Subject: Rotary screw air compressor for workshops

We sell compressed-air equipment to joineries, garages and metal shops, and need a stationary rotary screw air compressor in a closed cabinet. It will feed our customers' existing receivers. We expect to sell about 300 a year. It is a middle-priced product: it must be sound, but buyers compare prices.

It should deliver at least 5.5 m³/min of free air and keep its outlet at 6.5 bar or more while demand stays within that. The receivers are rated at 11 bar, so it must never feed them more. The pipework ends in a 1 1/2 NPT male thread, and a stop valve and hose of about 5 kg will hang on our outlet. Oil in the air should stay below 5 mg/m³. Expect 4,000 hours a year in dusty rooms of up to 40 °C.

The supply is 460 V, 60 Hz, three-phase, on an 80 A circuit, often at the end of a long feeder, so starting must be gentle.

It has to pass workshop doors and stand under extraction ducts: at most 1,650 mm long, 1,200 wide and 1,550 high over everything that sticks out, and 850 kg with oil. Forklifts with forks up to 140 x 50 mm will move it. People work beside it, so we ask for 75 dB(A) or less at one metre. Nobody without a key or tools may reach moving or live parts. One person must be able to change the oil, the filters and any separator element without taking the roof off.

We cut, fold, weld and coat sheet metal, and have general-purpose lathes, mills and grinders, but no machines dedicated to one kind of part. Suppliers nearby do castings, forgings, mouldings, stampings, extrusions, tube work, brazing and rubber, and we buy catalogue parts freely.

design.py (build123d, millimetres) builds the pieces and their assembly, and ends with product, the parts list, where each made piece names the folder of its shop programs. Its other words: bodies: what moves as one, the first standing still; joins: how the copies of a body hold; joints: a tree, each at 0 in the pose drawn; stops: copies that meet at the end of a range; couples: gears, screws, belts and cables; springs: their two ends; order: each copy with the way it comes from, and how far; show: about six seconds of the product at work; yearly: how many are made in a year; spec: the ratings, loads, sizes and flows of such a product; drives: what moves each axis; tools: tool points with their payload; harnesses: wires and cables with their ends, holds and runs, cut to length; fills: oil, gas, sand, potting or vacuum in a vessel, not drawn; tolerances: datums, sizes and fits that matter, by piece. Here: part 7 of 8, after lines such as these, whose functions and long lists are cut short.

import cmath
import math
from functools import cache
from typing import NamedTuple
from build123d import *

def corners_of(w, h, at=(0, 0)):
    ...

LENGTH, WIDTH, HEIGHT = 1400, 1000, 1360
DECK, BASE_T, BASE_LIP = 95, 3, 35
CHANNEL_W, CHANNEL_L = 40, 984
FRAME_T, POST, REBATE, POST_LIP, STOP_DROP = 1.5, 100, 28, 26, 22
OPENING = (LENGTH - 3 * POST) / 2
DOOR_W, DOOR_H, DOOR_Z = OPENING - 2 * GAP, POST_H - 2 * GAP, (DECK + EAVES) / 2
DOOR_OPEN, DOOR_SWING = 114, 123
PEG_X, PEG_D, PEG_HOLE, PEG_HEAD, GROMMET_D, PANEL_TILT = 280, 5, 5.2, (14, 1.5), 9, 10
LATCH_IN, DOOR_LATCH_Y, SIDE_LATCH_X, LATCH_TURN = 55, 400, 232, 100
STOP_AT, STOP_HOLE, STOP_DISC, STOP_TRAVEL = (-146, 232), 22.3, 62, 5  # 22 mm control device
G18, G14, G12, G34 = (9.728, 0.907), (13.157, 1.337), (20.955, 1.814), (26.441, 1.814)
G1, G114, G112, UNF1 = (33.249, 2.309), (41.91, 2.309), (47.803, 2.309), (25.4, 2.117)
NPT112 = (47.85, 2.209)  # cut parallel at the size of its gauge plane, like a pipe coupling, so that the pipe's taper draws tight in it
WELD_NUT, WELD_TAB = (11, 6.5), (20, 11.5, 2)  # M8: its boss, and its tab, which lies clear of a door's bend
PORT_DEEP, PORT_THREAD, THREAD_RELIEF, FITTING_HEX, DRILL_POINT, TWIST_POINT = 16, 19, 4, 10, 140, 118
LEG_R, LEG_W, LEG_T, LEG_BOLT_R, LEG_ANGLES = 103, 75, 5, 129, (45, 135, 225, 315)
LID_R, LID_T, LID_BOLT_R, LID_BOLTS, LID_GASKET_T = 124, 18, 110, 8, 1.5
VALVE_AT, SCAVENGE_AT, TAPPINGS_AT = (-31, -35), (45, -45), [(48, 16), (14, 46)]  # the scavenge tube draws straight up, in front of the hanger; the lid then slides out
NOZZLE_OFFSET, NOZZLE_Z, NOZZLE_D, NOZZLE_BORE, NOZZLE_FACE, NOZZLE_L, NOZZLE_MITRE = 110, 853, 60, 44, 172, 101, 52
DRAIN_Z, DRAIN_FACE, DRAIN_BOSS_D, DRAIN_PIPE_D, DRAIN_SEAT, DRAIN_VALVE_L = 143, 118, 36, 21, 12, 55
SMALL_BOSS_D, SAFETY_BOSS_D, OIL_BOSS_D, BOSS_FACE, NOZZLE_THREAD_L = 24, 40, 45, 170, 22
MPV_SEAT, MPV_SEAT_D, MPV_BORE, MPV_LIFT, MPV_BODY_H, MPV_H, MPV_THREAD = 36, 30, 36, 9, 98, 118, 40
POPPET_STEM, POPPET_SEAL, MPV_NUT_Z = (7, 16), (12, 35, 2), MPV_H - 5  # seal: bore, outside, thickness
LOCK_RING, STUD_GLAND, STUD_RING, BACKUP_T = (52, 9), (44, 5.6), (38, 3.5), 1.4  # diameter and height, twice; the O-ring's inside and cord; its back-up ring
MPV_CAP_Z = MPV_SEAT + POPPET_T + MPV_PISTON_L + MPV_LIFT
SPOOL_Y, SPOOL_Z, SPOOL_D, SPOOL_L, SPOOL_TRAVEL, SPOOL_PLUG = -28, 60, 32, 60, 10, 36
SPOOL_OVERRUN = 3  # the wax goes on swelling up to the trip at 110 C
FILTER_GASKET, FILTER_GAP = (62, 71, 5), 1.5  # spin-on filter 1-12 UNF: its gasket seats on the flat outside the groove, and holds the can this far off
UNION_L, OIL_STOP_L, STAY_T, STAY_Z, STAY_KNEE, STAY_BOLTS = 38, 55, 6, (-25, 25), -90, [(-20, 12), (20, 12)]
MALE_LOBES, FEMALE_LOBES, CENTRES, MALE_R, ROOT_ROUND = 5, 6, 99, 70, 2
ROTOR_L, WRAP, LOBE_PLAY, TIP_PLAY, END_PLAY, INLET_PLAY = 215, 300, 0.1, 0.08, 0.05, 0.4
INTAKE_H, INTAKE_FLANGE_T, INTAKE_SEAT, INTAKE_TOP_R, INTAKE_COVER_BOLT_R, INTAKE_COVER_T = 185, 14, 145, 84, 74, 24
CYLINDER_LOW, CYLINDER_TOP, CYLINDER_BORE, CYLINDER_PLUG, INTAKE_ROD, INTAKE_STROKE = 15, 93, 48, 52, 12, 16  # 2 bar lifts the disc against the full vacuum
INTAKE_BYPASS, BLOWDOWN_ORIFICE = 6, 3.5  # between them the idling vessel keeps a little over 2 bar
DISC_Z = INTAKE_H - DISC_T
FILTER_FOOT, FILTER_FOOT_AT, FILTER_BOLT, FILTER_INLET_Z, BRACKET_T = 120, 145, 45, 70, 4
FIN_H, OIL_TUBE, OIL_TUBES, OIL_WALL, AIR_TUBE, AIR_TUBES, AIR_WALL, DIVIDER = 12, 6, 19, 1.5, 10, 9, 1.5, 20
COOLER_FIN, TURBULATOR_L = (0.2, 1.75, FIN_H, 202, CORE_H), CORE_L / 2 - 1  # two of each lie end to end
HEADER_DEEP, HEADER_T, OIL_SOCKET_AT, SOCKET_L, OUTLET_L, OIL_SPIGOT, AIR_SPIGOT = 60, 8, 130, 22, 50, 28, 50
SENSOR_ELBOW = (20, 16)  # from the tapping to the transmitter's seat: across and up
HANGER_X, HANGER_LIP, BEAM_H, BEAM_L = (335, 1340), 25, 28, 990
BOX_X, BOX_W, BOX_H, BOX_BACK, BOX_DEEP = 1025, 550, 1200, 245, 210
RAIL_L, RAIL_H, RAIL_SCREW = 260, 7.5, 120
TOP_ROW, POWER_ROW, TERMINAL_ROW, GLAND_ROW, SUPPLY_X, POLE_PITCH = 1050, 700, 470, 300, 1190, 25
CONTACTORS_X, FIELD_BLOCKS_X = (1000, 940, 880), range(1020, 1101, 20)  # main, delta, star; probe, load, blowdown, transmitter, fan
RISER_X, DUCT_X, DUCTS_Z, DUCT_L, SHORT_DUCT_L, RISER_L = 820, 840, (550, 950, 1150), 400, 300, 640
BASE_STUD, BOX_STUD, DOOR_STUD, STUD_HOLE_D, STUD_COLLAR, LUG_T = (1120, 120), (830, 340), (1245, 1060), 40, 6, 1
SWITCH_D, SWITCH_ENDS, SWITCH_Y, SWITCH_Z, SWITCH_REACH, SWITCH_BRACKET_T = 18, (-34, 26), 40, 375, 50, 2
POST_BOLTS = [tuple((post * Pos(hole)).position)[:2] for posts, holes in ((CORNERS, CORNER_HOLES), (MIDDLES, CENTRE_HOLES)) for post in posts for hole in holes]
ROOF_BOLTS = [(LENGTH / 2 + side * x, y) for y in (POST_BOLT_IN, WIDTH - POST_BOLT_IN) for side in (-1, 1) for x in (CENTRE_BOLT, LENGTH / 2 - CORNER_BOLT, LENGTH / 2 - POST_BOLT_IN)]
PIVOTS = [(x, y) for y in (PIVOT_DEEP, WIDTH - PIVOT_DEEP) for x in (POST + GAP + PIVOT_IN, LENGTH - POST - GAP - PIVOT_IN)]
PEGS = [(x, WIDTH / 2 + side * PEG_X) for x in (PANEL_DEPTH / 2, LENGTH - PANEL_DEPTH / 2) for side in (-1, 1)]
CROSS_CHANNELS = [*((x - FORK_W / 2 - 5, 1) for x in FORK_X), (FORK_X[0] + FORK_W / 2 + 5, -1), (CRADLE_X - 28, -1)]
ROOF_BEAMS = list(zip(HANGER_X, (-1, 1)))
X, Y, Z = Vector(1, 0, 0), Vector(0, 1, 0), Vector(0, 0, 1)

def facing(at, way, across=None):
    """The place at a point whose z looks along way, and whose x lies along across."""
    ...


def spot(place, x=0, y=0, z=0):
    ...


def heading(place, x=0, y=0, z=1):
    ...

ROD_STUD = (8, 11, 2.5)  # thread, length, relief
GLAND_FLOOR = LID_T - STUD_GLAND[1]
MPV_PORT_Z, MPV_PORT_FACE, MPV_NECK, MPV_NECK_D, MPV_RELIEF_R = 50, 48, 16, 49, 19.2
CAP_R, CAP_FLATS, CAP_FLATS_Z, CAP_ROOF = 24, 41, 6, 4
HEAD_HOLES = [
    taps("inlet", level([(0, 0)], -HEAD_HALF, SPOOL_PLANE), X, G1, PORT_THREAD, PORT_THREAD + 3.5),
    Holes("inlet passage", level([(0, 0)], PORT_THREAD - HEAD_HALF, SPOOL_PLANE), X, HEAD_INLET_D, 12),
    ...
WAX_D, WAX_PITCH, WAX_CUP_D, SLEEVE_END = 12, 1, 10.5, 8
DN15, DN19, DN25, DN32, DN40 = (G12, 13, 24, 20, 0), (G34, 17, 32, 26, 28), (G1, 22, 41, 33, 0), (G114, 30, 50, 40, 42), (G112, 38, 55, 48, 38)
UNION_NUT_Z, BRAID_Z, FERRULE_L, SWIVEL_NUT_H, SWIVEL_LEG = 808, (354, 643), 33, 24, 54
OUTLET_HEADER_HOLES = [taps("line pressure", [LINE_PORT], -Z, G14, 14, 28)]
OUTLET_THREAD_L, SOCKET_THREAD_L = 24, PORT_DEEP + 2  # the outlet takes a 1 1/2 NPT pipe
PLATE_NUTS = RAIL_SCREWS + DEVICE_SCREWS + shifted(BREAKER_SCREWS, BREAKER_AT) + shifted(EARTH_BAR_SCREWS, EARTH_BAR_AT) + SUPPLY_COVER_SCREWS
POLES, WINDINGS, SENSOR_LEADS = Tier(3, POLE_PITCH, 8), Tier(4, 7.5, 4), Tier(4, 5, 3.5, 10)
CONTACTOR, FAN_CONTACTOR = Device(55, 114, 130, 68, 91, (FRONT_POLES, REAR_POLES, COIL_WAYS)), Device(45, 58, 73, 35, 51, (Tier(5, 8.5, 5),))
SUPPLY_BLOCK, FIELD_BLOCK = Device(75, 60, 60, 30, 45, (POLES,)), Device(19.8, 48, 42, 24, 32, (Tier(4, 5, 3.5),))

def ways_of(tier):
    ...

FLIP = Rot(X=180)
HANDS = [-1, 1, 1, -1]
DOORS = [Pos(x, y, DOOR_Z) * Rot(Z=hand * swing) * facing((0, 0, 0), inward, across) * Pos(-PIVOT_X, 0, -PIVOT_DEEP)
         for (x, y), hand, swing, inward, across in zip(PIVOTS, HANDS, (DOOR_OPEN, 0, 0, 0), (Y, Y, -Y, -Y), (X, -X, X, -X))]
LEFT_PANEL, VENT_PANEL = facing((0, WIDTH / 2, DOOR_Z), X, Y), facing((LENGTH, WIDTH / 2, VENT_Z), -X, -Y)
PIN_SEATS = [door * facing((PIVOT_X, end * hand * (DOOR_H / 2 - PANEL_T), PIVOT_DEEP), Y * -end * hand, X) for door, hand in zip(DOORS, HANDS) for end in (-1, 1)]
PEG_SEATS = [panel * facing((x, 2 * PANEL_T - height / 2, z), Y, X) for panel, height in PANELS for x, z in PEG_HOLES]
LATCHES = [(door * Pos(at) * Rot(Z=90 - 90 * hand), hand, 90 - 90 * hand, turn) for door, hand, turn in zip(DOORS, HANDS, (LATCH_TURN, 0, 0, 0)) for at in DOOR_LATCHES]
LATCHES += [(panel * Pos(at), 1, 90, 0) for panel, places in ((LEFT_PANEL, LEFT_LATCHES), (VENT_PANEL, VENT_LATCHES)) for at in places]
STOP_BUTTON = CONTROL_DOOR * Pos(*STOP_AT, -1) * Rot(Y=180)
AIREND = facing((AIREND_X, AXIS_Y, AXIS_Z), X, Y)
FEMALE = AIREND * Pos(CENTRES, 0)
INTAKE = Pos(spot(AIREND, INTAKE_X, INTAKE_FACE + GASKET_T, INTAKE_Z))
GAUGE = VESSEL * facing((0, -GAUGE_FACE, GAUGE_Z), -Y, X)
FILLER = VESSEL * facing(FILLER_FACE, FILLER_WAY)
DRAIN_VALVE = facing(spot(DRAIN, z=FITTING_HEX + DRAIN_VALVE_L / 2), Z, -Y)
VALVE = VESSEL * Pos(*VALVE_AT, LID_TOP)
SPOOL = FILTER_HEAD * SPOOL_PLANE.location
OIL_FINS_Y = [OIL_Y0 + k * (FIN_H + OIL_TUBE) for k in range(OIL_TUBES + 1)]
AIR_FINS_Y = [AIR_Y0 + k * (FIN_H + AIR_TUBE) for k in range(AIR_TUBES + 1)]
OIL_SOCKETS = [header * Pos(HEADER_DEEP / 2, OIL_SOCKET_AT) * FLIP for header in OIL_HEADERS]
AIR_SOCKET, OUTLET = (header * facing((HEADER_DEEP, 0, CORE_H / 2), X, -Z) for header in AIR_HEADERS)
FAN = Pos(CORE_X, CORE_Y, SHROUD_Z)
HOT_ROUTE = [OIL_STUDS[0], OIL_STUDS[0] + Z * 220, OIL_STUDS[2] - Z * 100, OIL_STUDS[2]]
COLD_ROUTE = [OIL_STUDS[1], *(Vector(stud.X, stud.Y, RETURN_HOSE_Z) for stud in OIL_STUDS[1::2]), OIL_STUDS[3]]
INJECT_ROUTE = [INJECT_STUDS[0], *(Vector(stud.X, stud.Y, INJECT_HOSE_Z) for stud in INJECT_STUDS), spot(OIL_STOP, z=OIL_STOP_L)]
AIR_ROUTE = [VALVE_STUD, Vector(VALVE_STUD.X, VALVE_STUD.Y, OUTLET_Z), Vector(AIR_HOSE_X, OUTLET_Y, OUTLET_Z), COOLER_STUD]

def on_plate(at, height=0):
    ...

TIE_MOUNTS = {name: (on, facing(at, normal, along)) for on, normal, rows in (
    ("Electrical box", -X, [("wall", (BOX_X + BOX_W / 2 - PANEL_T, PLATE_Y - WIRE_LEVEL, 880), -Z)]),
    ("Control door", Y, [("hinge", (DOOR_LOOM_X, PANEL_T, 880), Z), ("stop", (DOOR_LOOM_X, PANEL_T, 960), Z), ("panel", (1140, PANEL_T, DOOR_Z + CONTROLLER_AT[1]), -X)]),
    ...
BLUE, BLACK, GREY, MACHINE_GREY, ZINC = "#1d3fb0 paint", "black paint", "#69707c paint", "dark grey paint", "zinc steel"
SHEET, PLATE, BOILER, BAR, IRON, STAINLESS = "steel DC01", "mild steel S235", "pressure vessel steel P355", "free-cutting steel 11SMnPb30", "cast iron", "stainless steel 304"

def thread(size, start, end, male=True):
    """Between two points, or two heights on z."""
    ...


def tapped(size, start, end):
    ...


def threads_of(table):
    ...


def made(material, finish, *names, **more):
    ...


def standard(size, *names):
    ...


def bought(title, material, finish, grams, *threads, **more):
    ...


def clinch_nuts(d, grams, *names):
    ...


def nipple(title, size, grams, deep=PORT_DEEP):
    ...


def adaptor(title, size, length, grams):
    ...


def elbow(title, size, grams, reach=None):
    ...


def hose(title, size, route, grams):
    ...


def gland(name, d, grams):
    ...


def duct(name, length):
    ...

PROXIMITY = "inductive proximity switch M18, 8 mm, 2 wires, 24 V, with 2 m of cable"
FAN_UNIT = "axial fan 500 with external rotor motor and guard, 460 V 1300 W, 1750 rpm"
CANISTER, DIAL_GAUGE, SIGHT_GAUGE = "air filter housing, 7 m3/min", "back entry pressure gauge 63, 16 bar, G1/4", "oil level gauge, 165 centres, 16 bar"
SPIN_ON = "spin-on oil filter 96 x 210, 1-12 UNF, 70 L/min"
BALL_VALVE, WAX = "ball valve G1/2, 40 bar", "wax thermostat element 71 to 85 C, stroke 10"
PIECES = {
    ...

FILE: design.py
    **made(STAINLESS, "stainless steel", "Piston rod", threads=[thread(ROD_STUD[0], -ROD_STUD[2], -ROD_STUD[1])]),
    **made(STAINLESS, "stainless steel", "Scavenge tube", "Discharge pipe", "Discharge flange"),
    **made("spring steel", "steel", "Return spring", "Disc spring", "Valve spring", "Thermostat spring"),
    "Rod bush": bought("wrapped composite bush 12 x 14 x 10", "steel and PTFE", "steel", 3),
    "Plug washer": bought("flat sealing ring DIN 7603 52 x 60 x 2, copper, for M52", "copper", "copper", 12),
    "Cylinder plug": bought("screw plug DIN 908 M52 x 1.5", "steel", ZINC, 335, thread(CYLINDER_PLUG, 0, -PORT_DEEP)),
    "Load solenoid": bought("3/2 solenoid valve G1/4, shut at rest, 16 bar, 110 V 8 W", "brass", "black plastic", 260, thread(G14, 0, -10)),
    "Blowdown solenoid": bought(f"2/2 solenoid valve G1/4, orifice {BLOWDOWN_ORIFICE}, open at rest, 16 bar, 110 V 8 W", "brass", "black plastic", 260, thread(G14, 0, -10)),
    "Service indicator": bought("mechanical restriction indicator 50 mbar, G1/8", "PC", "clear", 38, thread(G18, 0, -8)),
    "Intake elbow": bought("rubber elbow hose 90 mm, 90 degrees", "rubber NBR", "black rubber", 380),
    "Hose clip": bought("worm drive hose clip 90 to 110", STAINLESS, "stainless steel", 38),
    "Air filter": bought(CANISTER, "PP", "black plastic", 1150, *[tapped(8, (x, -FILTER_FOOT, FILTER_FOOT_AT), (x, 14 - FILTER_FOOT, FILTER_FOOT_AT)) for x in (-FILTER_BOLT, FILTER_BOLT)]),
    "Air filter cover": bought(CANISTER, "PP", "black plastic", 330),
    "Air element": bought("pleated air filter element 160 x 320", "paper", "#e3c76a paper", 750),

    # Separator vessel and its valves
    **made(BOILER, GREY, "Shell", "Dished head", "Top ring", "Level boss", "Drain boss"),
    **{name: made(BOILER, GREY, name, threads=[tapped(size, 0, -deep)])[name] for name, size, deep in (
        ("Nozzle", G112, NOZZLE_THREAD_L), ("Gauge boss", G14, PORT_THREAD), ("Filler neck", G1, PORT_THREAD), ("Safety boss", G34, PORT_THREAD),
        ("Oil boss", G1, PORT_THREAD), ("Drain pipe", G12, PORT_THREAD))},
    **made(PLATE, GREY, "Leg", "Plate bridge", "Head stay"),
    **made(PLATE, "steel", "Baffle", "Dip tube"),
    **made(BOILER, "steel", "Backing ring"),
    **made(BOILER, "#c9a458 zinc", "Lid", threads=[tapped(G114, (*VALVE_AT, GLAND_FLOOR), (*VALVE_AT, 0)), *(tapped(G18, (*at, LID_T), (*at, 0)) for at in (SCAVENGE_AT, *TAPPINGS_AT))]),
    **made("aluminium 5052-H32", BLACK, "Rating plate"),
    **made("aluminium A356", "#8d8a86 paint", "Valve body", threads=[thread(G114, MPV_NECK - THREAD_RELIEF, -LID_T), tapped(MPV_THREAD, MPV_BODY_H, MPV_CAP_Z - 1),
                                                                      tapped(G114, (0, MPV_PORT_FACE, MPV_PORT_Z), (0, MPV_PORT_FACE - PORT_THREAD, MPV_PORT_Z))]),
    **made("aluminium 6061-T6", "#8d8a86 paint", "Valve cap", threads=[thread(MPV_THREAD, -3, MPV_CAP_Z - MPV_BODY_H), tapped(10, MPV_NUT_Z - MPV_BODY_H, CAP_ROOF)]),
    **made("aluminium A356", "aluminium", "Filter head", threads=threads_of(HEAD_HOLES)),
    **made("brass C360", "brass", "Valve lock ring", threads=[tapped(G114, LOCK_RING[1], 0)]),
    **made("brass C360", "brass", "Poppet", "Valve piston", "Spring seat"),
    **made("rubber FKM", "brown rubber", "Poppet seal", "Disc seal"),
    **made("brass C360", "brass", "Thermostat sleeve", threads=[tapped((WAX_D, WAX_PITCH), SPOOL_L / 2, SPOOL_L / 2 - SLEEVE_END)]),
    "Separator element": bought("coalescing oil separator filter element 170 x 250, flange 200, 7 m3/min", "steel and glass fibre", ZINC, 2400),
    "Backup ring": bought("scarf-cut back-up ring 38.4 x 44 x 1.4", "PEEK", "#c8b89a plastic", 0.66, flexible=True),
    "Gasket eyelet": bought("earthing eyelet 4 x 1.5, pressed flat", "copper", "copper", 0.13),
    **dict.fromkeys(("Scavenge fitting", "Tube fitting"), bought("compression fitting G1/8 for 6 mm tube", "brass", "nickel", 22, thread(G18, 0, -7))),
    "Tube elbow": bought("compression elbow G1/8 for 6 mm tube", "brass", "nickel", 34, thread(G18, 0, -7)),
    "Check valve": bought("sight check valve with 1.2 mm orifice for 6 mm tube", "brass", "nickel", 70),
    "Gauge case": bought(DIAL_GAUGE, STAINLESS, "chrome", 105, thread(G14, 0, -11)),
    "Gauge dial": bought(DIAL_GAUGE, "aluminium", "white paint", 5),
    "Gauge pointer": bought(DIAL_GAUGE, "aluminium", BLACK, 0.2),
    "Level gauge": bought(SIGHT_GAUGE, "aluminium", "aluminium", 250),
    "Level glass": bought(SIGHT_GAUGE, "glass", "clear", 33),
    "Level bolt": bought("hollow bolt M12 x 30 with seals", "steel", ZINC, 40, thread(12, -18, -30)),
    "Filler plug": bought("screw plug DIN 908 G1 with seal", "steel", "blackened steel", 130, thread(G1, 0, -PORT_DEEP)),
    "Safety valve": bought("safety valve G3/4, set to 10 bar", "brass", "brass", 380, thread(G34, 0, -14)),
    "Drain valve": bought(BALL_VALVE, "brass", "brass", 170, *[tapped(G12, (end * DRAIN_VALVE_L / 2, 0, 0), (end * (DRAIN_VALVE_L / 2 - 13), 0, 0)) for end in (-1, 1)]),
    "Drain lever": bought(BALL_VALVE, "steel", "yellow plastic", 50),
    "Drain plug": bought("screw plug DIN 908 G1/2 with seal", "steel", ZINC, 48, thread(G12, 0, -12)),
    "Wax element": bought(WAX, "brass", "brass", 32, thread((WAX_D, WAX_PITCH), SPOOL_L / 2, SPOOL_L / 2 - SLEEVE_END)),
    "Wax pin": bought(WAX, STAINLESS, "stainless steel", 2.4),
    "Thermostat plug": bought("screw plug DIN 908 M36 x 1.5 with seal", "steel", ZINC, 160, thread(SPOOL_PLUG, 0, -PORT_DEEP)),
    "Filter spigot": bought("threaded filter nipple 1-12 UNF x 32", "steel", ZINC, 70, thread(UNF1, PORT_DEEP, 0), thread(UNF1, PORT_DEEP, 2 * PORT_DEEP)),
    "Oil filter": bought(SPIN_ON, "steel", "white paint", 950, tapped(UNF1, -FILTER_GAP, -PORT_DEEP - 2)),
    "Oil filter gasket": bought(SPIN_ON, "rubber NBR", "black rubber", 6),

    # Lines
    "Drain nipple": nipple("G1/2", DN15, 68, 12),
    "Oil nipple": nipple("G3/4", DN19, 130),
    "Head nipple": nipple("G1", DN25, 205),
    "Head union": adaptor("straight union G1, swivel nut to sealed stud", DN25, UNION_L, 270),
    "Oil stop valve": adaptor("in-line check valve G3/4 with swivel nut, opens at 0.2 bar, 80 L/min", DN19, OIL_STOP_L, 230),
    "Air nipple": nipple("G1 1/4", DN32, 280),
    "Oil elbow": elbow("G3/4", DN19, 265),
    "Air elbow": bought("swivel elbow G1 1/4, nut to stud", "steel", ZINC, 790, tapped(G114, 0, PORT_DEEP), thread(G114, (DN32[4], 0, SWIVEL_LEG), (DN32[4] + PORT_DEEP, 0, SWIVEL_LEG))),
    "Inlet elbow": elbow("G1 1/2", DN40, 720, NOZZLE_Z - UNION_NUT_Z),
    "Hot oil hose": hose("DN19 x 550", DN19, HOT_ROUTE, 620),
    "Cold oil hose": hose("DN19 x 1100", DN19, COLD_ROUTE, 930),
    "Injection hose": hose("DN19 x 820", DN19, INJECT_ROUTE, 690),
    "Air hose": hose("DN32 x 650", DN32, AIR_ROUTE, 1450),
    "Discharge hose": bought("braided metal hose DN40, union nut G1 1/2 and weld end, 16 bar", STAINLESS, "stainless steel", 2100, tapped(G112, 0, -PORT_DEEP)),
    "Weld elbow": bought("butt weld elbow 48.3 x 2.8, long radius", STAINLESS, "stainless steel", 285),

    # Cooler
    **made("aluminium 3003-H14", "aluminium", "Cooler bar"),
    **made("aluminium 3003 brazing sheet", "aluminium", "Cooler fin", "Oil turbulator", "Air turbulator"),
    **made("aluminium 6063-T6", "aluminium", "Oil tube", "Air tube", "Cooler divider", "Cooler side", "Cooler flange", "Oil header", "Air header"),
    **made("aluminium 6061-T6", "aluminium", "Header cap", "Oil socket", "Air socket"),
    **made("aluminium 6061-T6", "aluminium", "Outlet", threads=[tapped(NPT112, OUTLET_L, OUTLET_L - OUTLET_THREAD_L)]),
    **made("aluminium 6063-T6", "aluminium", "Outlet header", threads=threads_of(OUTLET_HEADER_HOLES)),
    "Sensor elbow": bought("adjustable elbow G1/4, stud to socket", "brass", "nickel", 70, thread(G14, 0, -10), tapped(G14, *[(SENSOR_ELBOW[0] - deep, 0, SENSOR_ELBOW[1]) for deep in (0, 13)])),
    "Pressure transmitter": bought("pressure transmitter 16 bar, 4 to 20 mA, G1/4", STAINLESS, "stainless steel", 64, thread(G14, 0, -10)),
    "Fan guard": bought(FAN_UNIT, "steel", BLACK, 7500),
    "Fan wheel": bought(FAN_UNIT, "steel", BLACK, 7000),

    # Electrics
    **made("galvanised steel DX51D", ZINC, "Mounting plate"),
    "Rail": bought(f"DIN rail 35 x 7.5 x {RAIL_L}", "steel", ZINC, 90),
    "End stop": bought("end stop for a 35 mm rail", "PA6", "grey plastic", 9),
    "Contactor": bought("contactor 65 A AC-3, 3 poles and 1 NC, coil 110 V", "PA6 and copper", "dark grey plastic", 860),
    "Fan contactor": bought("contactor 9 A AC-3, 3 poles, coil 110 V", "PA6 and copper", "dark grey plastic", 180),
    "Fan breaker": bought("motor protection circuit breaker 3 poles, 1.6 to 2.5 A, 480 V", "PA6 and copper", "light grey plastic", 260),
    "Control breaker": bought("circuit breaker 2 poles D1, 480 V", "PA6 and copper", "light grey plastic", 220),
    "Phase relay": bought("phase sequence relay 460 V", "PA6 and copper", "light grey plastic", 110),
    "Main breaker": bought("moulded case circuit breaker 3 poles 80 A, 480 V", "PA6 and copper", "light grey plastic", 850),
    "Breaker lock": bought("padlock bracket for the toggle of the 80 A circuit breaker", "steel", ZINC, 73),
    "Supply cover": bought("clear polycarbonate terminal cover 2 mm, folded to 82 x 74 x 236, with warning sign", "PC", "clear", 102),
    "Supply terminals": bought("rail terminal block 3 ways, 35 mm2 125 A", "PA6 and copper", "grey plastic", 240),
    "Field terminals": bought("rail terminal block 3 ways and earth, 2.5 mm2 24 A", "PA6 and copper", "grey plastic", 32),
    "Earth bar": bought("earth terminal bar 12 x 12 x 320, 15 ways to 25 mm2 and 14 to 6 mm2", "brass", "brass", 310),
    "Earth stud": bought("earthing weld stud M6 x 12 with collar 14", PLATE, "nickel", 10, thread(6, STUD_COLLAR, STUD_COLLAR + 12)),
    "Transformer": bought("control transformer 460 V to 110 V and 24 V, 160 VA, outputs fused 2 A", "steel and copper", MACHINE_GREY, 2600),
    "Current sensor": bought("three-phase window current transformer 100 A", "PA6 and copper", "black plastic", 277),
    "Door switch": bought(PROXIMITY, "brass", "nickel", 70, thread((SWITCH_D, 1), SWITCH_ENDS[0] + 1, SWITCH_ENDS[1] - 1)),
    "Switch nut": bought("thin nut M18 x 1", "brass", "nickel", 8, tapped((SWITCH_D, 1), 0, 4)),
    **duct("Short duct", SHORT_DUCT_L), **duct("Wire duct", DUCT_L), **duct("Riser duct", RISER_L),
    "Supply grommet": bought("conical cable grommet 60 x 1.2 for a cable of 25, IP54", "rubber NBR", "black rubber", 32),
    "Box seal": bought(f"push-on edge seal with EPDM sponge bulb, for sheet of 1 to 2, {BOX_W + 2 * BOX_H} long", "foam", "black foam", 190),
    "Cleat base": bought("cable cleat 25, raised base", "PP", "black plastic", 55),
    "Cleat cap": bought("cable cleat 25, cap", "PP", "black plastic", 21),
    "Tie mount": bought("self-adhesive cable tie mount 28 x 28, 105 C", "PA6", "black plastic", 2),
    **gland("Motor gland", 32, 30), **gland("Small gland", 16, 7),
    "Fan gland": bought("cable gland M16 for 7 to 10", "PA6", "black plastic", 7, thread(16, 0, -10)),

    # Fasteners and seals
    **standard("CLINCH M6", "Earth nut", "Panel nut", "Cleat nut", "Grille nut"), **clinch_nuts(8, 3.5, "Deck nut", "Roof nut", "Hanger nut", "Fan nut", "Lifting nut"),
    **standard("CLINCH M4", "Plate nut"), **clinch_nuts(10, 10, "Leg nut"), **clinch_nuts(12, 15, "Mount deck nut"),
    "Pin nut": bought("tab weld nut M8, 20 long", PLATE, "steel", 5, tapped(8, 0, WELD_NUT[1])),
    "Pin washer": bought("spring lock washer DIN 7980 for M8", "spring steel", ZINC, 1.2), **standard("NYLON M6", "Door washer"),
    **standard("ISO4017 M6x10", "Plate bolt", "Grille bolt"), **standard("ISO4017 M6x12", "Earth bolt"),
    **standard("ISO4017 M8x16", "Post bolt", "Roof bolt", "Filter bolt", "Cooler bolt", "Shroud bolt", "Fan bolt", "Box bolt"),
    **standard("ISO4017 M8x20", "Stay bolt"), **standard("ISO4017 M10x20", "Leg bolt"), **standard("ISO4017 M12x20", "Foot bolt"), **standard("ISO4017 M12x35", "Lid bolt"),
    **standard("ISO4017 M16x60", "Cradle bolt"), **standard("ISO4017 M16x65", "Motor bolt"),
    **standard("ISO4762 M4x8", "Rail screw", "Device screw", "Supply cover screw"), **standard("ISO4762 M4x16", "Bar screw"), **standard("ISO4762 M4x30", "Breaker screw"),
    **standard("ISO4762 M5x10", "Cam screw"), **standard("ISO4762 M6x12", "Panel screw"), **standard("ISO4762 M6x16", "Terminal screw"), **standard("ISO4762 M6x70", "Cleat screw"),
    **standard("ISO4762 M8x25", "End cover screw"), **standard("ISO4762 M8x40", "Seal cover screw", "Intake cover screw"), **standard("ISO4762 M10x30", "Intake screw"),
    **standard("ISO4762 M12x35", "Bell screw", "Flange screw"), **standard("ISO4762 M12x45", "Casing screw"),
    **standard("ISO4026 M4x5", "Recovery plug"), **standard("ISO4026 M8x10", "Lifting plug"), **standard("ISO4026 M8x20", "Hub screw"), **standard("ISO4026 M10x20", "Adjusting screw"), **standard("ISO4035 M10", "Adjusting nut"),
    **standard("ISO4032 M6", "Stud nut"), **standard("ISO7040 M6", "Mat nut"), **standard("ISO7040 M8", "Shroud nut"), **standard("ISO7040 M12", "Mount nut"), **standard("ISO7040 M16", "Motor nut", "Cradle nut"),
    **standard("ISO7089 M8", "Stay washer"), **standard("ISO7089 M10", "Leg washer"), **standard("ISO7089 M12", "Mount washer", "Lid washer"), **standard("ISO7089 M16", "Motor washer", "Cradle washer"),
    **standard("ISO2338 10x30", "Dowel"), **standard("RIVET 3x3", "Plate rivet"), **standard("RIVET 3x2.5", "Name rivet"), **standard("STANDOFF M6x10", "Standoff"),
    **standard("ORING 42.5x3", "Intake piston ring"), **standard("ORING 124.5x2", "Intake cover ring"),
    **{name: bought(f"O-ring {size}, FKM 75, 200 C", "rubber FKM", "brown rubber", grams)  # these lie in the hot oil and air
       for name, size, grams in (("Plug ring", "58.5x2", 1.1), ("Stud ring", "38x3.5", 2.3), ("Valve piston ring", "32.5x2", 0.63), ("Flange ring", "46x3", 2))},
}

# Pieces that have more than one copy
LAYERS = len(OIL_FINS_Y + AIR_FINS_Y)
COUNT = {name: count for count, names in (
    (2, ["Roof beam", "Centre post", "Panel stop", "Duct end", "Vent seal", "Mat rail", "Mat side rail", "Dowel", "Jet", "Oilway plug", "Male roller outer", "Male roller inner", "Hub screw",
         "Foot bolt", "Hose clip", "Filter bolt", "Level boss", "Lid gasket", "Level bolt", "Cooler side", "Oil header", "Oil socket", "Air nipple", "Stay washer", "Stay bolt", "Duct seal",
         "Box foot", "Wire duct", "Wire duct cover", "Motor gland nut", "Bar screw", "Cleat screw", "Cleat nut", "Switch nut"]),
    (3, ["Mat spacer", "Corner post", "Contactor", "Rail"]),
    (4, ["Cross channel", "Door washer", "Leg nut", "Mount deck nut", "Name rivet", "Centre plate", "Door stop", "Peg", "Grommet", "Panel nut", "Panel screw", "Seal cover screw", "Motor bolt", "Motor nut", "Cradle bolt", "Cradle nut",
         "Mount rubber", "Mount nut", "Intake screw", "Leg", "Leg bolt", "Plate rivet", "Flange screw", "Fan nut", "Fan bolt", "Box bolt", "Standoff", "Plate bolt", "Breaker screw",
         "Motor gland", "Terminal screw", "Motor washer", "Cradle washer", "Mount washer", "Leg washer", "Gasket eyelet", "Lifting nut", "Lifting plug", "Mat stud", "Mat nut", "Small gland", "Cooler flange", "Supply cover screw"]),
    (5, ["Small gland nut", "Field terminals", "Earth stud", "Stud nut"]),
    (6, ["End cover screw", "Bell screw", "Intake cover screw", "Hanger nut", "Cooler bolt", "Shroud bolt", "Shroud nut", "Rail screw", "End stop", "Grille nut", "Grille bolt"]),
    (8, ["Corner plate", "Hinge bush", "Casing screw", "Mount plate", "Header cap"]),
    (LID_BOLTS, ["Lid bolt", "Lid washer"]), (12, ["Post bolt", "Roof nut", "Roof bolt"]), (14, ["Device screw"]), (16, ["Deck nut"]),
    (OIL_TUBES, ["Oil tube"]), (2 * OIL_TUBES, ["Oil turbulator"]), (AIR_TUBES, ["Air tube"]), (2 * AIR_TUBES, ["Air turbulator"]), (len(PLATE_NUTS), ["Plate nut"])) for name in names}


def each(*names):
    """All copies of the pieces named; the name of a copy or a group stands for itself."""
    return [copy for name in names for copy in ([f"{name}-{n + 1}" for n in range(COUNT.get(name, 1))] if name in PIECES else [name])]


def pair(n, *names):
    """The nth two copies of each piece."""
    return [f"{name}-{k}" for name in names for k in (2 * n - 1, 2 * n)]


def joined(how, to, *names):
    return [[copy, *each(to), how] for copy in each(*names)]


# ======== Bodies, joins and joints
def pins(n):
    return pair(n, "Pin nut", "Pin washer", "Hinge pin") if n <= len(DOORS) else pair(n - len(DOORS), "Peg")


def end_angles(n):
    return pair(n, "Door angle") if n <= len(DOORS) else pair(n - len(DOORS), "Panel angle")


def mounts_on(piece):
    return [f"Tie mount-{n}" for n, (on, _) in enumerate(TIE_MOUNTS.values(), 1) if on == piece]


def lining(n):
    return [f"Stiffener-{n}"], [f"Hinge side foam-{n}", f"Latch side foam-{n}"]


# Doors and lift-off panels: number, body, place, sheet, what is welded to it, its foam, its upright and level seals
LEAVES = [(1, "service door", DOORS[0], "Door-1", *lining(1), pair(1, "Long seal", "Short seal")),
          (2, "control door", DOORS[1], "Control door-1", ["Earth stud-3"], [], pair(2, "Long seal", "Short seal")),
          (3, "filter door", DOORS[2], "Door-2", *lining(2), pair(3, "Long seal", "Short seal")),
          (4, "motor door", DOORS[3], "Door-3", *lining(3), pair(4, "Long seal", "Short seal")),
          (5, "left panel", LEFT_PANEL, "Left panel-1", [], ["Left foam-1"], pair(5, "Long seal") + pair(1, "Panel seal")),
          (6, "vent panel", VENT_PANEL, "Vent panel-1", each("Mat stud", "Mat spacer"), ["Vent foam-1"], pair(1, "Vent seal") + pair(2, "Panel seal"))]
POSTS, POST_PLATES = each("Corner post-1", "Corner post-2", "Name post", "Corner post-3", "Centre post"), each("Corner plate", "Centre plate")
CORE_WALLS, HEADERS = each("Cooler side-1", "Oil tube", "Cooler divider", "Air tube", "Cooler side-2"), each("Oil header", "Air header", "Outlet header")
HEADER_SOCKETS, TURBULATORS = each("Oil socket", "Air socket", "Outlet"), each("Oil turbulator", "Air turbulator")
RAIL_DEVICES = [["Contactor"], ["Field terminals", "Supply terminals"], ["Control breaker", "Fan breaker", "Fan contactor", "Phase relay"]]
DUCT_COPIES, DUCT_COVERS = each("Short duct", "Wire duct", "Riser duct"), each("Short duct cover", "Wire duct cover", "Riser duct cover")

BODIES = {
    "frame": ["Base-1"],
    **{body: [sheet, *end_angles(n), *welded, *foam, *strips, *pins(n), *pair(n, "Latch body", "Latch nut")] for n, body, _, sheet, welded, foam, strips in LEAVES},
    **{f"latch {n}": [f"Latch handle-{n}", f"Latch cam-{n}", f"Cam screw-{n}"] for n in range(1, len(LATCHES) + 1)},
    "stop button": each("Stop head"),
    "male rotor": each("Male rotor", "Male roller inner", "Male inner spacer", "Male shim", "Male thrust inner", "Male lock nut", "Seal sleeve", "Drive key", "Airend hub", "Spider", "Motor hub", "Hub screw", "Motor shaft"),
    "female rotor": each("Female rotor", "Female roller inner", "Female inner spacer", "Female shim", "Female thrust inner", "Female lock nut", "Female inlet inner"),
    "fan": each("Fan wheel"),
    "intake piston": each("Intake piston", "Piston rod", "Intake piston ring"),
    "intake disc": each("Intake disc", "Disc seal"),
    "pressure valve": each("Valve piston", "Valve piston ring"),
    "check poppet": each("Poppet", "Poppet seal"),
    "thermostat": each("Thermostat sleeve", "Wax element"),
    "drain valve": each("Drain lever"),
    "gauge": each("Gauge pointer"),
}
BODIES["control door"] += each("Controller", "Screen", "Lamp strip", "Controller clamp", "Stop disc", "Stop body", "Stop nut", "Stop contacts", "Keys", "Stud nut-3") + mounts_on("Control door")
BODIES["vent panel"] += each("Filter mat", "Mat mesh", "Mat rail", "Mat side rail", "Mat nut")

JOINS = [
    *joined("weld", "Base", "Cross channel", "Door sill"), *joined("press", "Base", "Deck nut", "Leg nut", "Mount deck nut", "Earth nut"),
    *[[plate, POSTS[k // 2], "weld"] for k, plate in enumerate(POST_PLATES)],
    *joined("press", "Name post", *pair(1, "Panel nut")), *joined("press", "Corner post-2", *pair(2, "Panel nut")),
    *joined("press", "Roof", "Roof nut", "Grille nut"), *joined("weld", "Roof", "Door stop", "Panel stop", "Front hanger", "Rear hanger", "Duct end", "Roof beam"),
    *joined("weld", "Front hanger", "Roof beam"), *joined("weld", "Rear hanger", "Roof beam"),
    *joined("glue", "Roof", "Roof front foam", "Roof left foam"),
    *[join for n in (1, 2) for join in joined("press", f"Roof beam-{n}", *pair(n, "Lifting nut")) + joined("glue", f"Duct end-{n}", f"Duct seal-{n}")],
    *joined("press", "Front hanger", *each("Hanger nut")[:3]), *joined("press", "Rear hanger", *each("Hanger nut")[3:]),
    *joined("press", "Base", *each("Hinge bush")[::2]), *joined("press", "Roof", *each("Hinge bush")[1::2]),
    *[join for *_, sheet, welded, foam, strips in LEAVES for join in joined("weld", sheet, *welded) + joined("glue", sheet, *foam, *strips)],
    *[join for n, _, _, sheet, *_ in LEAVES for join in joined("weld", sheet, *end_angles(n)) + joined("weld", sheet if n <= len(DOORS) else end_angles(n)[0], *pins(n)[:2])],
    *joined("weld", "Mat mesh", "Mat rail", "Mat side rail"), *joined("weld", "Outlet panel", "Latch rail"), *joined("clamp", "Controller", "Controller clamp"), *joined("rests", "Stop body", "Keys"),

    *joined("press", "Rotor housing", "Dowel"), *joined("press", "Seal cover", "Shaft seal", "Outer shaft seal"),
    *joined("press", "Male rotor", "Male roller inner", "Male thrust inner", "Seal sleeve", "Airend hub"), *joined("press", "Intake body", "Rod bush"),
    *joined("press", "Female rotor", "Female roller inner", "Female thrust inner", "Female inlet inner"),
    *joined("clamp", "Intake elbow", "Hose clip"), *joined("press", "Air filter", "Air element"),  # the element's rubber seal is pushed on by hand

    *joined("weld", "Shell", "Dished head", "Top ring", "Nozzle", "Gauge boss", "Level boss", "Filler neck", "Safety boss", "Oil boss", "Plate bridge", "Head stay"),
    *joined("weld", "Dished head", "Backing ring", "Leg", "Drain boss"), *joined("weld", "Drain boss", "Drain pipe"), *joined("weld", "Top ring", "Baffle"), *joined("weld", "Oil boss", "Dip tube"),
    *joined("glue", "Gauge case", "Gauge dial"), *joined("glue", "Level gauge", "Level glass"),  # dial and glass come fixed in their gauges
    *[join for n in (1, 2) for join in joined("press", f"Lid gasket-{n}", *pair(n, "Gasket eyelet"))],
    *joined("crimp", "Scavenge tube", "Scavenge fitting", "Check valve"),  # compression nuts close their olives on the tube
    *joined("weld", "Weld elbow", "Discharge hose", "Discharge pipe"), *joined("weld", "Discharge pipe", "Discharge flange"),

    *[join for n in range(1, LAYERS + 1) for wall in CORE_WALLS[n - 1:n + 1] for join in joined("braze", wall, *pair(n, "Cooler fin", "Cooler bar"))],
    *[[turbulator, each("Oil tube", "Air tube")[n // 2], "braze"] for n, turbulator in enumerate(TURBULATORS)],

    *[join for n, (header, socket, tube) in enumerate(zip(HEADERS, HEADER_SOCKETS, ("Oil tube-1", "Oil tube-1", "Air tube-1", "Air tube-1")), 1)
      for join in joined("weld", header, socket, tube, *pair(n, "Header cap"))],
    *[join for n in (1, 2) for join in joined("weld", f"Cooler side-{n}", *pair(n, "Cooler flange"))],
    *joined("weld", "Shroud", "Fan ring"), *joined("press", "Shroud", "Fan nut"),

    *joined("weld", "Electrical box", "Box foot", "Switch bracket"), *joined("press", "Electrical box", "Standoff", "Cleat nut", "Box seal"), *joined("press", "Mounting plate", "Plate nut"),
    *[join for n, devices in enumerate(RAIL_DEVICES, 1) for join in joined("snap", f"Rail-{n}", *devices, *pair(n, "End stop"))],
    *[[cover, under, "snap"] for cover, under in zip(DUCT_COVERS, DUCT_COPIES)], *joined("snap", "Main breaker", "Breaker lock"),
    *joined("weld", "Base", "Earth stud-1"), *joined("weld", "Electrical box", "Earth stud-2", "Earth stud-4"), *joined("weld", "Front hanger", "Earth stud-5"),
    *[[f"Tie mount-{n}", f"{on}-1", "glue"] for n, (on, _) in enumerate(TIE_MOUNTS.values(), 1)],
]


def joint(body, kind, place, *travel, on="frame", **more):
    """A hinge about, or a slide along, the z of a place."""
    return {"name": body, "type": kind, "on": on, "moves": body, "at": list(place.position), "axis": list(heading(place)), **({"range": sorted(travel)} if travel else {}), **more}


def unlatched(n):
    return {f"latch {k}": LATCHES[k - 1][1] * (LATCH_TURN - LATCHES[k - 1][3]) for k in (2 * n - 1, 2 * n)}


JOINTS = [
    joint("male rotor", "hinge", AIREND), joint("female rotor", "hinge", FEMALE), joint("fan", "hinge", FAN),
    joint("intake piston", "slide", INTAKE, 0, INTAKE_STROKE),
    joint("intake disc", "slide", INTAKE, INTAKE_SEAT - DISC_Z, 0, holds_by="load"),
    joint("pressure valve", "slide", VALVE, 0, MPV_LIFT, holds_by="load"),
    joint("check poppet", "slide", VALVE, 0, MPV_LIFT, after={"pressure valve": MPV_LIFT}, holds_by="load"),
    joint("thermostat", "slide", SPOOL, -SPOOL_TRAVEL - SPOOL_OVERRUN, 0, holds_by="load"),
    joint("gauge", "hinge", GAUGE * FLIP, 0, 270, holds_by="load"),
    joint("drain valve", "hinge", DRAIN_VALVE, 0, 90, holds_by=each("Drain valve", "Drain lever")),
    *[joint(body, "hinge", facing((*pivot, DOOR_Z), Z * hand), -drawn, DOOR_SWING - drawn, after=unlatched(n), holds_by="hand")
      for (n, body, *_), pivot, hand, drawn in zip(LEAVES, PIVOTS, HANDS, (DOOR_OPEN, 0, 0, 0))],
    # A side panel has no hinge: its pegs tilt in their grommets until it is clear of the roof, and it is then lifted away
    *[joint(body, "hinge", facing((*peg, DECK), way), 0, PANEL_TILT, after=unlatched(n), holds_by="hand", flexes=grommet)
      for (n, body, *_), peg, way, grommet in zip(LEAVES[4:], PEGS[::2], (-Y, Y), each("Grommet")[::2])],
    *[joint(f"latch {k + 1}", "hinge", place, -hand * turn, hand * (LATCH_TURN - turn), on=LEAVES[k // 2][1], holds_by=[f"Latch body-{k + 1}", f"Latch handle-{k + 1}"])
      for k, (place, hand, _, turn) in enumerate(LATCHES)],
    joint("stop button", "slide", STOP_BUTTON, -STOP_TRAVEL, 0, on="control door", holds_by=each("Stop body", "Stop head")),  # it latches, and a twist lets it go
]


# ======== Order of assembly
# The hub screws, foot bolts, jets, piston rod and wax element go in with thread locker; pipe threads with sealant
def put(names, *moves, **more):
    """A step; the moves lead from the place outward."""
    step = {"put": each(*([names] if isinstance(names, str) else names)), **more}
    return {**step, "path": [list(move) for move in moves]} if moves else step


def group(name, *steps):
    return {"group": name, "steps": list(steps)}


def built(name, steps, *moves, **more):
    """A group that is built aside and then put in."""
    return [group(name, *steps), put("@" + name, *moves, **more)]


def outward(place):
    return heading(place) * 150


def to_middle(x, y):
    return Vector(LENGTH / 2 - x, WIDTH / 2 - y).normalized()


def under_lip(name, places, off_seat):
    """The nuts for the posts' bolts come in from the middle of the base or roof."""
    return [put(f"{name}-{n}", off_seat, to_middle(*at) * 60, -Z * 150) for n, at in enumerate(places, 1)]


def swung_in(copies, places, flange, length):
    """A channel passes between the lips aslant, and is swung square about its front end."""
    toward = [math.copysign(1, LENGTH / 2 - x) for x, _ in places]
    return [put(copy, Y * 30, -Z * 150, turn={"at": [x + (way + side) * flange / 2, (WIDTH - length) / 2, 0], "axis": [0, 0, 1], "angle": -22.5 * side})
            for copy, (x, way), side in zip(copies, places, toward)]


def along_walls(x, y):
    """The moves from a roof bolt along the walls, and out by the service door."""
    near, right, rear = 50, LENGTH - 50, WIDTH - 50
    stations = [(LENGTH / 2, near)] if math.dist((x, y), (LENGTH / 2, 0)) < POST else [(right, near), (right, rear), (LENGTH / 2, rear), (near, rear), (near, near)]
    first = stations.index(min(stations, key=lambda station: math.dist(station, (x, y))))
    points = [Vector(at) for at in ((x, y), *stations[first:], (POST + OPENING / 2, near))]
    return [*(b - a for a, b in zip(points, points[1:])), -Z * 50, -Y * 200]


def leaf_steps(n, _, place, sheet, welded, foam, strips):
    inward = heading(place) * 150
    steps = [put(sheet), put(end_angles(n) + welded, inward)]
    steps += [put(pin, heading(seat) * 50, heading(place, 40, 0, 0), inward) for pin, seat in zip(pins(n), 3 * (PIN_SEATS + PEG_SEATS)[2 * n - 2:2 * n])]
    steps += [put(copies, inward) for copies in (foam, strips) if copies]
    return steps + [put(pair(n, "Latch body", "Latch handle"), -inward), *[put(pair(n, name), inward) for name in ("Latch nut", "Latch cam", "Cam screw")]]


def post_steps(k):
    steps = [put(POSTS[k]), put(POST_PLATES[2 * k], -Z * 50), put(POST_PLATES[2 * k + 1], Z * 50), *([put(pair(3 - k, "Panel nut"), -X * 150)] if k in (1, 2) else [])]
    if POSTS[k] == "Name post-1":
        steps += [put("Name plate", X * 50), put("Name rivet", X * 50)]
    return [*built(f"post {k + 1}", steps, Z * FAR), *[put(bolt, Z * 25, to_middle(*at) * 55, Z * FAR) for bolt, at in zip(pair(k + 1, "Post bolt"), POST_BOLTS[2 * k:])]]


FAR = 1500
BASE_STEPS = [
    put("Base"), *swung_in(each("Cross channel"), CROSS_CHANNELS, CHANNEL_W, CHANNEL_L), put(["Door sill", "Earth stud-1"], Z * 50),
    *under_lip("Deck nut", POST_BOLTS, -Z * 5), put([*each("Deck nut")[len(POST_BOLTS):], "Leg nut", "Mount deck nut"], -Z * 150), put("Earth nut", -X * 60, -Z * 150),
    put("Earth bolt", X * 50), put([*each("Hinge bush")[::2], "Grommet", *mounts_on("Base")], Z * 50), put("Door washer", Z * 50),
]
INTAKE_STEPS = [
    put("Intake body"), put("Rod bush", Z * 150), put("Return spring", -Z * 150),
    *built("intake piston", [put("Intake piston"), put("Piston rod", Z * 50), put("Intake piston ring", -Z * 50)], -Z * 200), put("Plug washer", -Z * 80), put("Cylinder plug", -Z * 80), put("Disc spring", Z * 150),
    *built("intake disc", [put("Intake disc"), put("Disc seal", Z * 50)], Z * 150),
    *built("intake cover", [put("Intake cover"), put("Intake cover ring", -Z * 50)], Z * 50), put("Intake cover screw", Z * 100),
]
AIREND_STEPS = [
    put("Rotor housing"), put("Eye bolt", Z * 100), put("Male rotor", -X * 400),
    put("Female rotor", -X * 400, lead=-ROTOR_L * 360 / WRAP * FEMALE_LOBES / MALE_LOBES, at=list(FEMALE.position)),
    put("Dowel", -X * 150), put("Casing gasket", -X * 150), put("Discharge casing", -X * 150), put("Casing screw", -X * 150),
    put(["Male roller outer-1", "Male roller inner-1"], -X * 100), put(["Female roller outer", "Female roller inner"], -X * 100),
    put(["Male inner spacer", "Male outer spacer", "Female inner spacer", "Female outer spacer"], -X * 100), put(["Male shim", "Female shim"], -X * 100),
    put(["Male thrust outer", "Male thrust inner"], -X * 100), put(["Female thrust outer", "Female thrust inner"], -X * 100), put(["Male lock nut", "Female lock nut"], -X * 100),
    put(["Male wave spring", "Female wave spring"], -X * 100), put("Cover gasket", -X * 100), put("End cover", -X * 100), put("End cover screw", -X * 100),
    put(["Male roller outer-2", "Male roller inner-2"], X * 150), put(["Female inlet outer", "Female inlet inner"], X * 150), put("Seal sleeve", X * 150),
    *built("bearing plug", [put("Bearing plug"), put("Plug ring", X * 50)], X * 150), put("Recovery valve", X * 150), put("Seal gasket", X * 150),
    *built("seal cover", [put("Seal cover"), put("Recovery plug", -Z * 50), put("Outer shaft seal", -X * 50), put("Shaft seal", -X * 50)], X * 150), put("Seal cover screw", X * 150),
    put("Jet", -Y * 100), put(["Oilway plug", "Oil elbow-2"], -Y * 100), put("Oil stop valve", Z * 200), put(["Temperature probe", "Tube elbow"], Y * 200),
    put("Drive key", Z * 150), put("Airend hub", X * 100), put("Hub screw-1", Z * 150), put("Spider", X * 100), put("Bell", X * 150), put("Bell screw", X * 260),
    put("Airend foot", -Z * 150), put("Foot bolt", -Z * 150), put("Intake gasket", Z * 150),
    *built("intake valve", INTAKE_STEPS, Z * 150), *[put(f"Intake screw-{n}", Z * 35, Vector(corner)) for n, corner in enumerate(corners_of(300, 300), 1)],
    put(["Load solenoid", "Blowdown solenoid"], -Y * 250), put("Service indicator", Y * 150),
]
DRIVE_STEPS = [
    put(["Motor", "Motor cowl", "Motor shaft"]), put("Motor hub", -X * 100), put("Hub screw-2", Z * 350), put(pair(2, "Motor gland"), -Y * 150),
    put("Motor cradle", -Z * 50), put("Cradle bolt", -Z * 100),
    *[put(each(name)[k::2], Z * lift, Y * side * 200) for name, lift in (("Cradle washer", 30), ("Cradle nut", 27)) for k, side in enumerate((-1, 1))],
    *built("airend", AIREND_STEPS, -X * 200), put("Filter bracket", Z * 300), put(mounts_on("Filter bracket"), -X * 20, -Y * 300),
    *[put(f"Motor bolt-{n}", -X * 70, Y * side * 200) for n, side in enumerate((1, -1, -1, 1), 1)],
    *[put(f"{name}-{n}", X * lift, Y * side * 200) for name, lift in (("Motor washer", 31), ("Motor nut", 28)) for n, side in enumerate((1, -1, -1, 1), 1)],
    *built("intake hose", [put("Intake elbow"), put("Hose clip-1", -Z * 50), put("Hose clip-2", X * 50)], Z * 100),
    *built("air filter", [put("Air filter"), put("Air element", X * 350), put("Air filter cover", X * 100)], X * 40, Z * 300),
    put("Filter bolt", -Z * 20, -X * 60, Y * 400),
]
VALVE_STEPS = [
    put("Valve body"), put("Valve lock ring", -Z * 50), put("Backup ring", -Z * 50), put("Stud ring", -Z * 50),
    *built("poppet", [put("Poppet"), put("Poppet seal", -Z * 50)], Z * 100), *built("valve piston", [put("Valve piston"), put("Valve piston ring", Z * 50)], Z * 100),
    *[put(name, Z * 100) for name in ("Valve spring", "Spring seat", "Valve cap", "Adjusting screw", "Adjusting nut")],
]
FILTER_HEAD_STEPS = [
    put("Filter head"), put("Thermostat spring", X * 150), *built("thermostat", [put("Thermostat sleeve"), put(["Wax element", "Wax pin"], X * 50)], X * 150), put("Thermostat plug", X * 50),
    put("Filter spigot", -Z * 50), put(pair(1, "Oil nipple"), Z * 50), put("Oil elbow-1", Y * 50), put("Head union", -X * 50),
]
VESSEL_STEPS = [
    put("Shell"), put(["Oil boss", "Head stay"], X * 150), put("Safety boss", Y * 150), put("Dip tube", -Z * 400), put(["Gauge boss", "Level boss", "Plate bridge"], -Y * 150),
    put("Nozzle", -X * 200), put("Filler neck", outward(FILLER) * 2),
    *built("top ring", [put("Top ring"), put("Baffle", -Z * 50)], Z * 350),
    *built("vessel foot", [put("Dished head"), put("Backing ring", Z * 50), put(["Drain boss", "Leg"], -Z * 150), put("Drain pipe", -Y * 200)], -Z * 100),
    put("Rating plate", -Y * 50), put("Plate rivet", -Y * 50),
    *[group(f"lid gasket {n}", put(f"Lid gasket-{n}"), put(pair(n, "Gasket eyelet"), Z * 20)) for n in (1, 2)],
    *[put(name, Z * 300) for name in ("@lid gasket 1", "Separator element", "@lid gasket 2", "Lid", "Lid washer", "Lid bolt")],
    *built("pressure valve", VALVE_STEPS, Z * 100), put("Air nipple-2", Y * 200), put("Air elbow", Y * 200), put(["Scavenge fitting", *pair(1, "Tube fitting")], Z * 200), put("Scavenge tube", Z * 450), put("Check valve", X * 150),
    put(["Gauge case", "Gauge dial", "Gauge pointer"], -Y * 50), put(["Level gauge", "Level glass"], -Y * 100), put("Level bolt", -Y * 100), put("Filler plug", outward(FILLER)), put("Safety valve", Y * 50),
    put("Drain nipple", -Y * 150), put(["Drain valve", "Drain lever"], -Y * 150), put("Drain plug", -Y * 100),
    put("Inlet elbow", -X * 100), put("Head nipple", X * 150), *built("filter head", FILTER_HEAD_STEPS, X * 150),
    put("Stay washer", -Y * 100), put("Stay bolt", -Y * 100), put(["Oil filter", "Oil filter gasket"], -Z * 30, X * 200),
]
COOLER_STEPS = [
    put(CORE_WALLS[0]), *[step for n in range(1, LAYERS + 1) for step in (put(pair(n, "Cooler fin", "Cooler bar"), Y * 50), put(CORE_WALLS[n], Y * 50))],
    put(TURBULATORS[::2], -X * (TURBULATOR_L + 50)), put(TURBULATORS[1::2], X * (TURBULATOR_L + 50)),
    *[step for n, (header, socket, place, side) in enumerate(zip(HEADERS, HEADER_SOCKETS, (*OIL_SOCKETS, AIR_SOCKET, OUTLET), (-1, 1, -1, 1)), 1)
      for step in (put(header, X * side * 150), put(pair(n, "Header cap"), X * side * 150), put(socket, outward(place)))],
    put(pair(1, "Cooler flange"), -Y * 50), put(pair(2, "Cooler flange"), Y * 50),
    put(pair(2, "Oil nipple"), -Z * 100), put("Sensor elbow", Z * 50), put("Pressure transmitter", -Y * 30, Z * 50), put("Air nipple-1", -X * 50), put("Air hose", -X * 50),
    put(mounts_on("Outlet header"), X * 100),
]
FAN_STEPS = [put("Shroud"), put("Fan ring", -Z * 50), put("Fan nut", Z * 150), put(mounts_on("Shroud"), X * 50), put(["Fan guard", "Fan wheel"], -Z * 150), put("Fan bolt", -Z * 200)]
ROOF_STEPS = [
    put("Roof"), *under_lip("Roof nut", ROOF_BOLTS, Z * 5),
    *[group(f"roof beam {n}", put(f"Roof beam-{n}"), put(pair(n, "Lifting nut"), -Z * 5, X * way * 50)) for n, (_, way) in enumerate(ROOF_BEAMS, 1)],
    *swung_in(["@roof beam 1", "@roof beam 2"], ROOF_BEAMS, HANGER_LIP, BEAM_L), put("Grille nut", -Z * 100),
    *[put(stops, way * 20, -Z * 50) for stops, way in ((pair(1, "Door stop"), Y), (pair(2, "Door stop"), -Y), ("Panel stop-1", -X), ("Panel stop-2", X))],
    put("Duct end", -Z * 150),
    *built("front hanger", [put("Front hanger"), put("Earth stud-5", -Y * 50), put(each("Hanger nut")[:3], Z * 5, Y * 50)], -Y * 30, -Z * 150),
    *built("rear hanger", [put("Rear hanger"), put(each("Hanger nut")[3:], Z * 5, -Y * 50)], Y * 30, -Z * 150),
    put(["Duct seal", "Roof front foam", "Roof left foam"], -Z * 150), put(each("Hinge bush")[1::2], -Z * 100),
    *built("cooler", COOLER_STEPS, -Z * 150),
    *[put(each("Cooler bolt")[k:k + 3], -Z * 20, Y * side * 400) for k, side in ((0, -1), (3, 1))],
    *built("fan", FAN_STEPS, -Z * 150), put("Shroud bolt", -Z * 300),
    *[put(each("Shroud nut")[k:k + 3], Z * 15, Y * side * 400) for k, side in ((0, -1), (3, 1))],
]
PLATE_STEPS = [
    put("Mounting plate"), put("Plate nut", Y * 50), put(["Rail", "Main breaker", "Transformer", "Current sensor", "Earth bar", "Riser duct"], -Y * 150), put(["Short duct", "Wire duct"], -Y * 150),
    put(["Rail screw", "Breaker screw", "Device screw", "Bar screw"], -Y * 150), *[put(device, -Y * 150) for devices in RAIL_DEVICES for device in each(*devices)], put("Breaker lock", -Y * 150), put("End stop", -Y * 150),
]
BOX_STEPS = [
    put("Electrical box"), put(["Box foot-1", "Earth stud-4"], -X * 50), put("Box foot-2", X * 50), put(["Switch bracket", "Earth stud-2"], -Y * 250),
    put(["Standoff", "Cleat nut", *pair(1, "Motor gland"), "Small gland", "Fan gland", *mounts_on("Electrical box")[1:]], Y * 50),
    put(["Motor gland nut", "Small gland nut", "Cleat base", mounts_on("Electrical box")[0]], -Y * 250), put("Supply grommet", Z * 20, -Y * 250),
    *built("starter", PLATE_STEPS, -Y * 250), put("Plate bolt", -Y * 250), put("Door switch", -Y * 100), put("Switch nut-1", -Y * 100), put("Switch nut-2", Y * 40, X * 60, -Y * 150),
    put("Box seal", -Y * 50),
]
LEAF_STEPS = [leaf_steps(*leaf) for leaf in LEAVES]
LEAF_STEPS[1] += [put(["Controller", "Screen", "Lamp strip"], -Y * 100), put("Controller clamp", Y * 100), put("Stop disc", -Y * 100), put(["Stop body", "Stop head"], -Y * 100),
                  put("Stop nut", Y * 100), put("Stop contacts", Y * 100), put("Keys", Z * 6.45, -Y * 100), put(mounts_on("Control door"), Y * 100), put("Stud nut-3", Y * 100)]  # the nut is run on loose until its lug comes
LEAF_STEPS[5] += [*built("mat frame", [put("Mat mesh"), put(["Mat rail", "Mat side rail"], X * 50), put("Filter mat", X * 50)], -X * 100), put("Mat nut", -X * 100)]

ORDER = [
    *built("base", BASE_STEPS),
    put(["Mount plate", "Mount rubber"], Z * 100), *built("drive", DRIVE_STEPS, Z * 200), put("Mount washer", Z * 40), put("Mount nut", Z * 40),
    *built("vessel", VESSEL_STEPS, Z * FAR), *[put(f"{name}-{n}", Z * 23, X.rotate(Axis.Z, angle) * 60) for name in ("Leg washer", "Leg bolt") for n, angle in enumerate(LEG_ANGLES, 1)],
    *built("discharge line", [put("Discharge pipe"), put("Discharge flange", Y * 50), put("Weld elbow", -Y * 50), put("Discharge hose", Z * 50), put("Flange ring", Y * 50)], -Z * 17, -X * 300),
    put("Flange screw", -Y * 60), *[put(name, Z * 500) for name in ("Injection hose", "Cold oil hose", "Hot oil hose")],
    *[step for k in (0, 1, 2, 3, 5) for step in post_steps(k)],
    *built("electrical box", BOX_STEPS, Z * 25, Y * 30, Z * FAR), put("Box bolt", Z * FAR),
    put("Stud nut-1", Z * 30, -Y * 250), put(["Stud nut-2", "Cleat cap", "Supply cover", *DUCT_COVERS[:3]], -Y * 300), put(["Cleat screw", "Supply cover screw", DUCT_COVERS[3]], -Y * 300), put("Terminal lid", Z * 10, X * 60, Z * FAR), put("Terminal screw", Z * 20, X * 60, Z * FAR),
    *built("control door", LEAF_STEPS[1], Z * 25, -Y * 200), *post_steps(4),
    *[step for k in (0, 2, 3, 4, 5) for step in built(LEAVES[k][1], LEAF_STEPS[k], Z * FAR)],
    *built("outlet panel", [put("Outlet panel"), put("Latch rail", -X * 50)], Z * 300), put("Panel screw", X * 60),
    *built("roof", ROOF_STEPS, Z * 500),  # the three hoses between cooler and vessel are bent aside, and their nuts screwed on when it is down
    *[put(f"Roof bolt-{n}", -Z * 25, *along_walls(*at)) for n, at in enumerate(ROOF_BOLTS, 1)],
    put("Exhaust grille", Z * 50), put(["Grille bolt", "Lifting plug"], Z * 50),
    put("Stud nut-4", -X * 200, -Y * 300), put("Stud nut-5", -Y * 60, -Z * 60, -X * 100, -Y * 300),
]


# ======== Wiring
# Supplies and loads:
#   460 V 60 Hz, 63 A: the user's 4 x 25 mm2 through base, grommet and cleat to the supply terminals, and on to the 80 A breaker
#   motor, 60 A: current sensor, main, delta and star contactors, and two cables 4 x 10 mm2 that carry 35 A a core
#   fan, 2.3 A: a tap of 2.5 mm2, under 3 m and inside the ducts (EN 60204-1, 7.2.8), its breaker and contactor, and 4 x 1.5 mm2
#   110 V, 0.8 A, one side earthed: transformer, stop button, the controller's relays, the coils (star and delta lock each other out), and 3 x 0.75 mm2 to each solenoid
#   24 V, 0.9 A: transformer to controller, which reads the currents, phase relay, stop button and door switch, and probe and transmitter on screened cables
#   control air, 6 mm tube: lid to each solenoid, and check valve to the airend
PHASES, EARTH, LINE_AMPS, PHASE_AMPS, FAN_AMPS = ("brown", "black", "grey"), "green-yellow", 63, 35, 2.3


def single(on, by, at, out, **more):
    return {"on": on, "by": by, "at": list(at), "out": list(out), **more}


def terminals(on, at, out, tier, names):
    """A row of clamps along x; a dash marks one that this end leaves free."""
    pins = {name: Vector(at) + X * x for name, x in zip(names.split(), ways_of(tier)) if name != "-"}
    return single(on, "ferrule", at if len(pins) > 1 else next(iter(pins.values())), out, row=list(X), pins={name: list(pin) for name, pin in pins.items()})


def clamps(on, at, h, side, tier, names):
    """In the upper (1) or lower face (-1) of a device on the plate."""
    return terminals(on, spot(on_plate(at), 0, side * h / 2, tier.level), Z * side, tier, names)


def contactor(n, side, tier, names):
    return clamps(f"Contactor-{n}", (CONTACTORS_X[n - 1], POWER_ROW), CONTACTOR.h, side, tier, names)


def top_row(name, x, device, side, names):
    return clamps(f"{name}-1", (x, TOP_ROW), device.h, side, device.tiers[0], names)


def field_block(n, side, names="1 2 3 PE"):
    return clamps(f"Field terminals-{n}", (FIELD_BLOCKS_X[n - 1], TERMINAL_ROW), FIELD_BLOCK.h, side, FIELD_BLOCK.tiers[0], names)


def supply_block(side):
    return clamps("Supply terminals-1", (SUPPLY_X, TERMINAL_ROW), SUPPLY_BLOCK.h, side, POLES, "1 2 3")
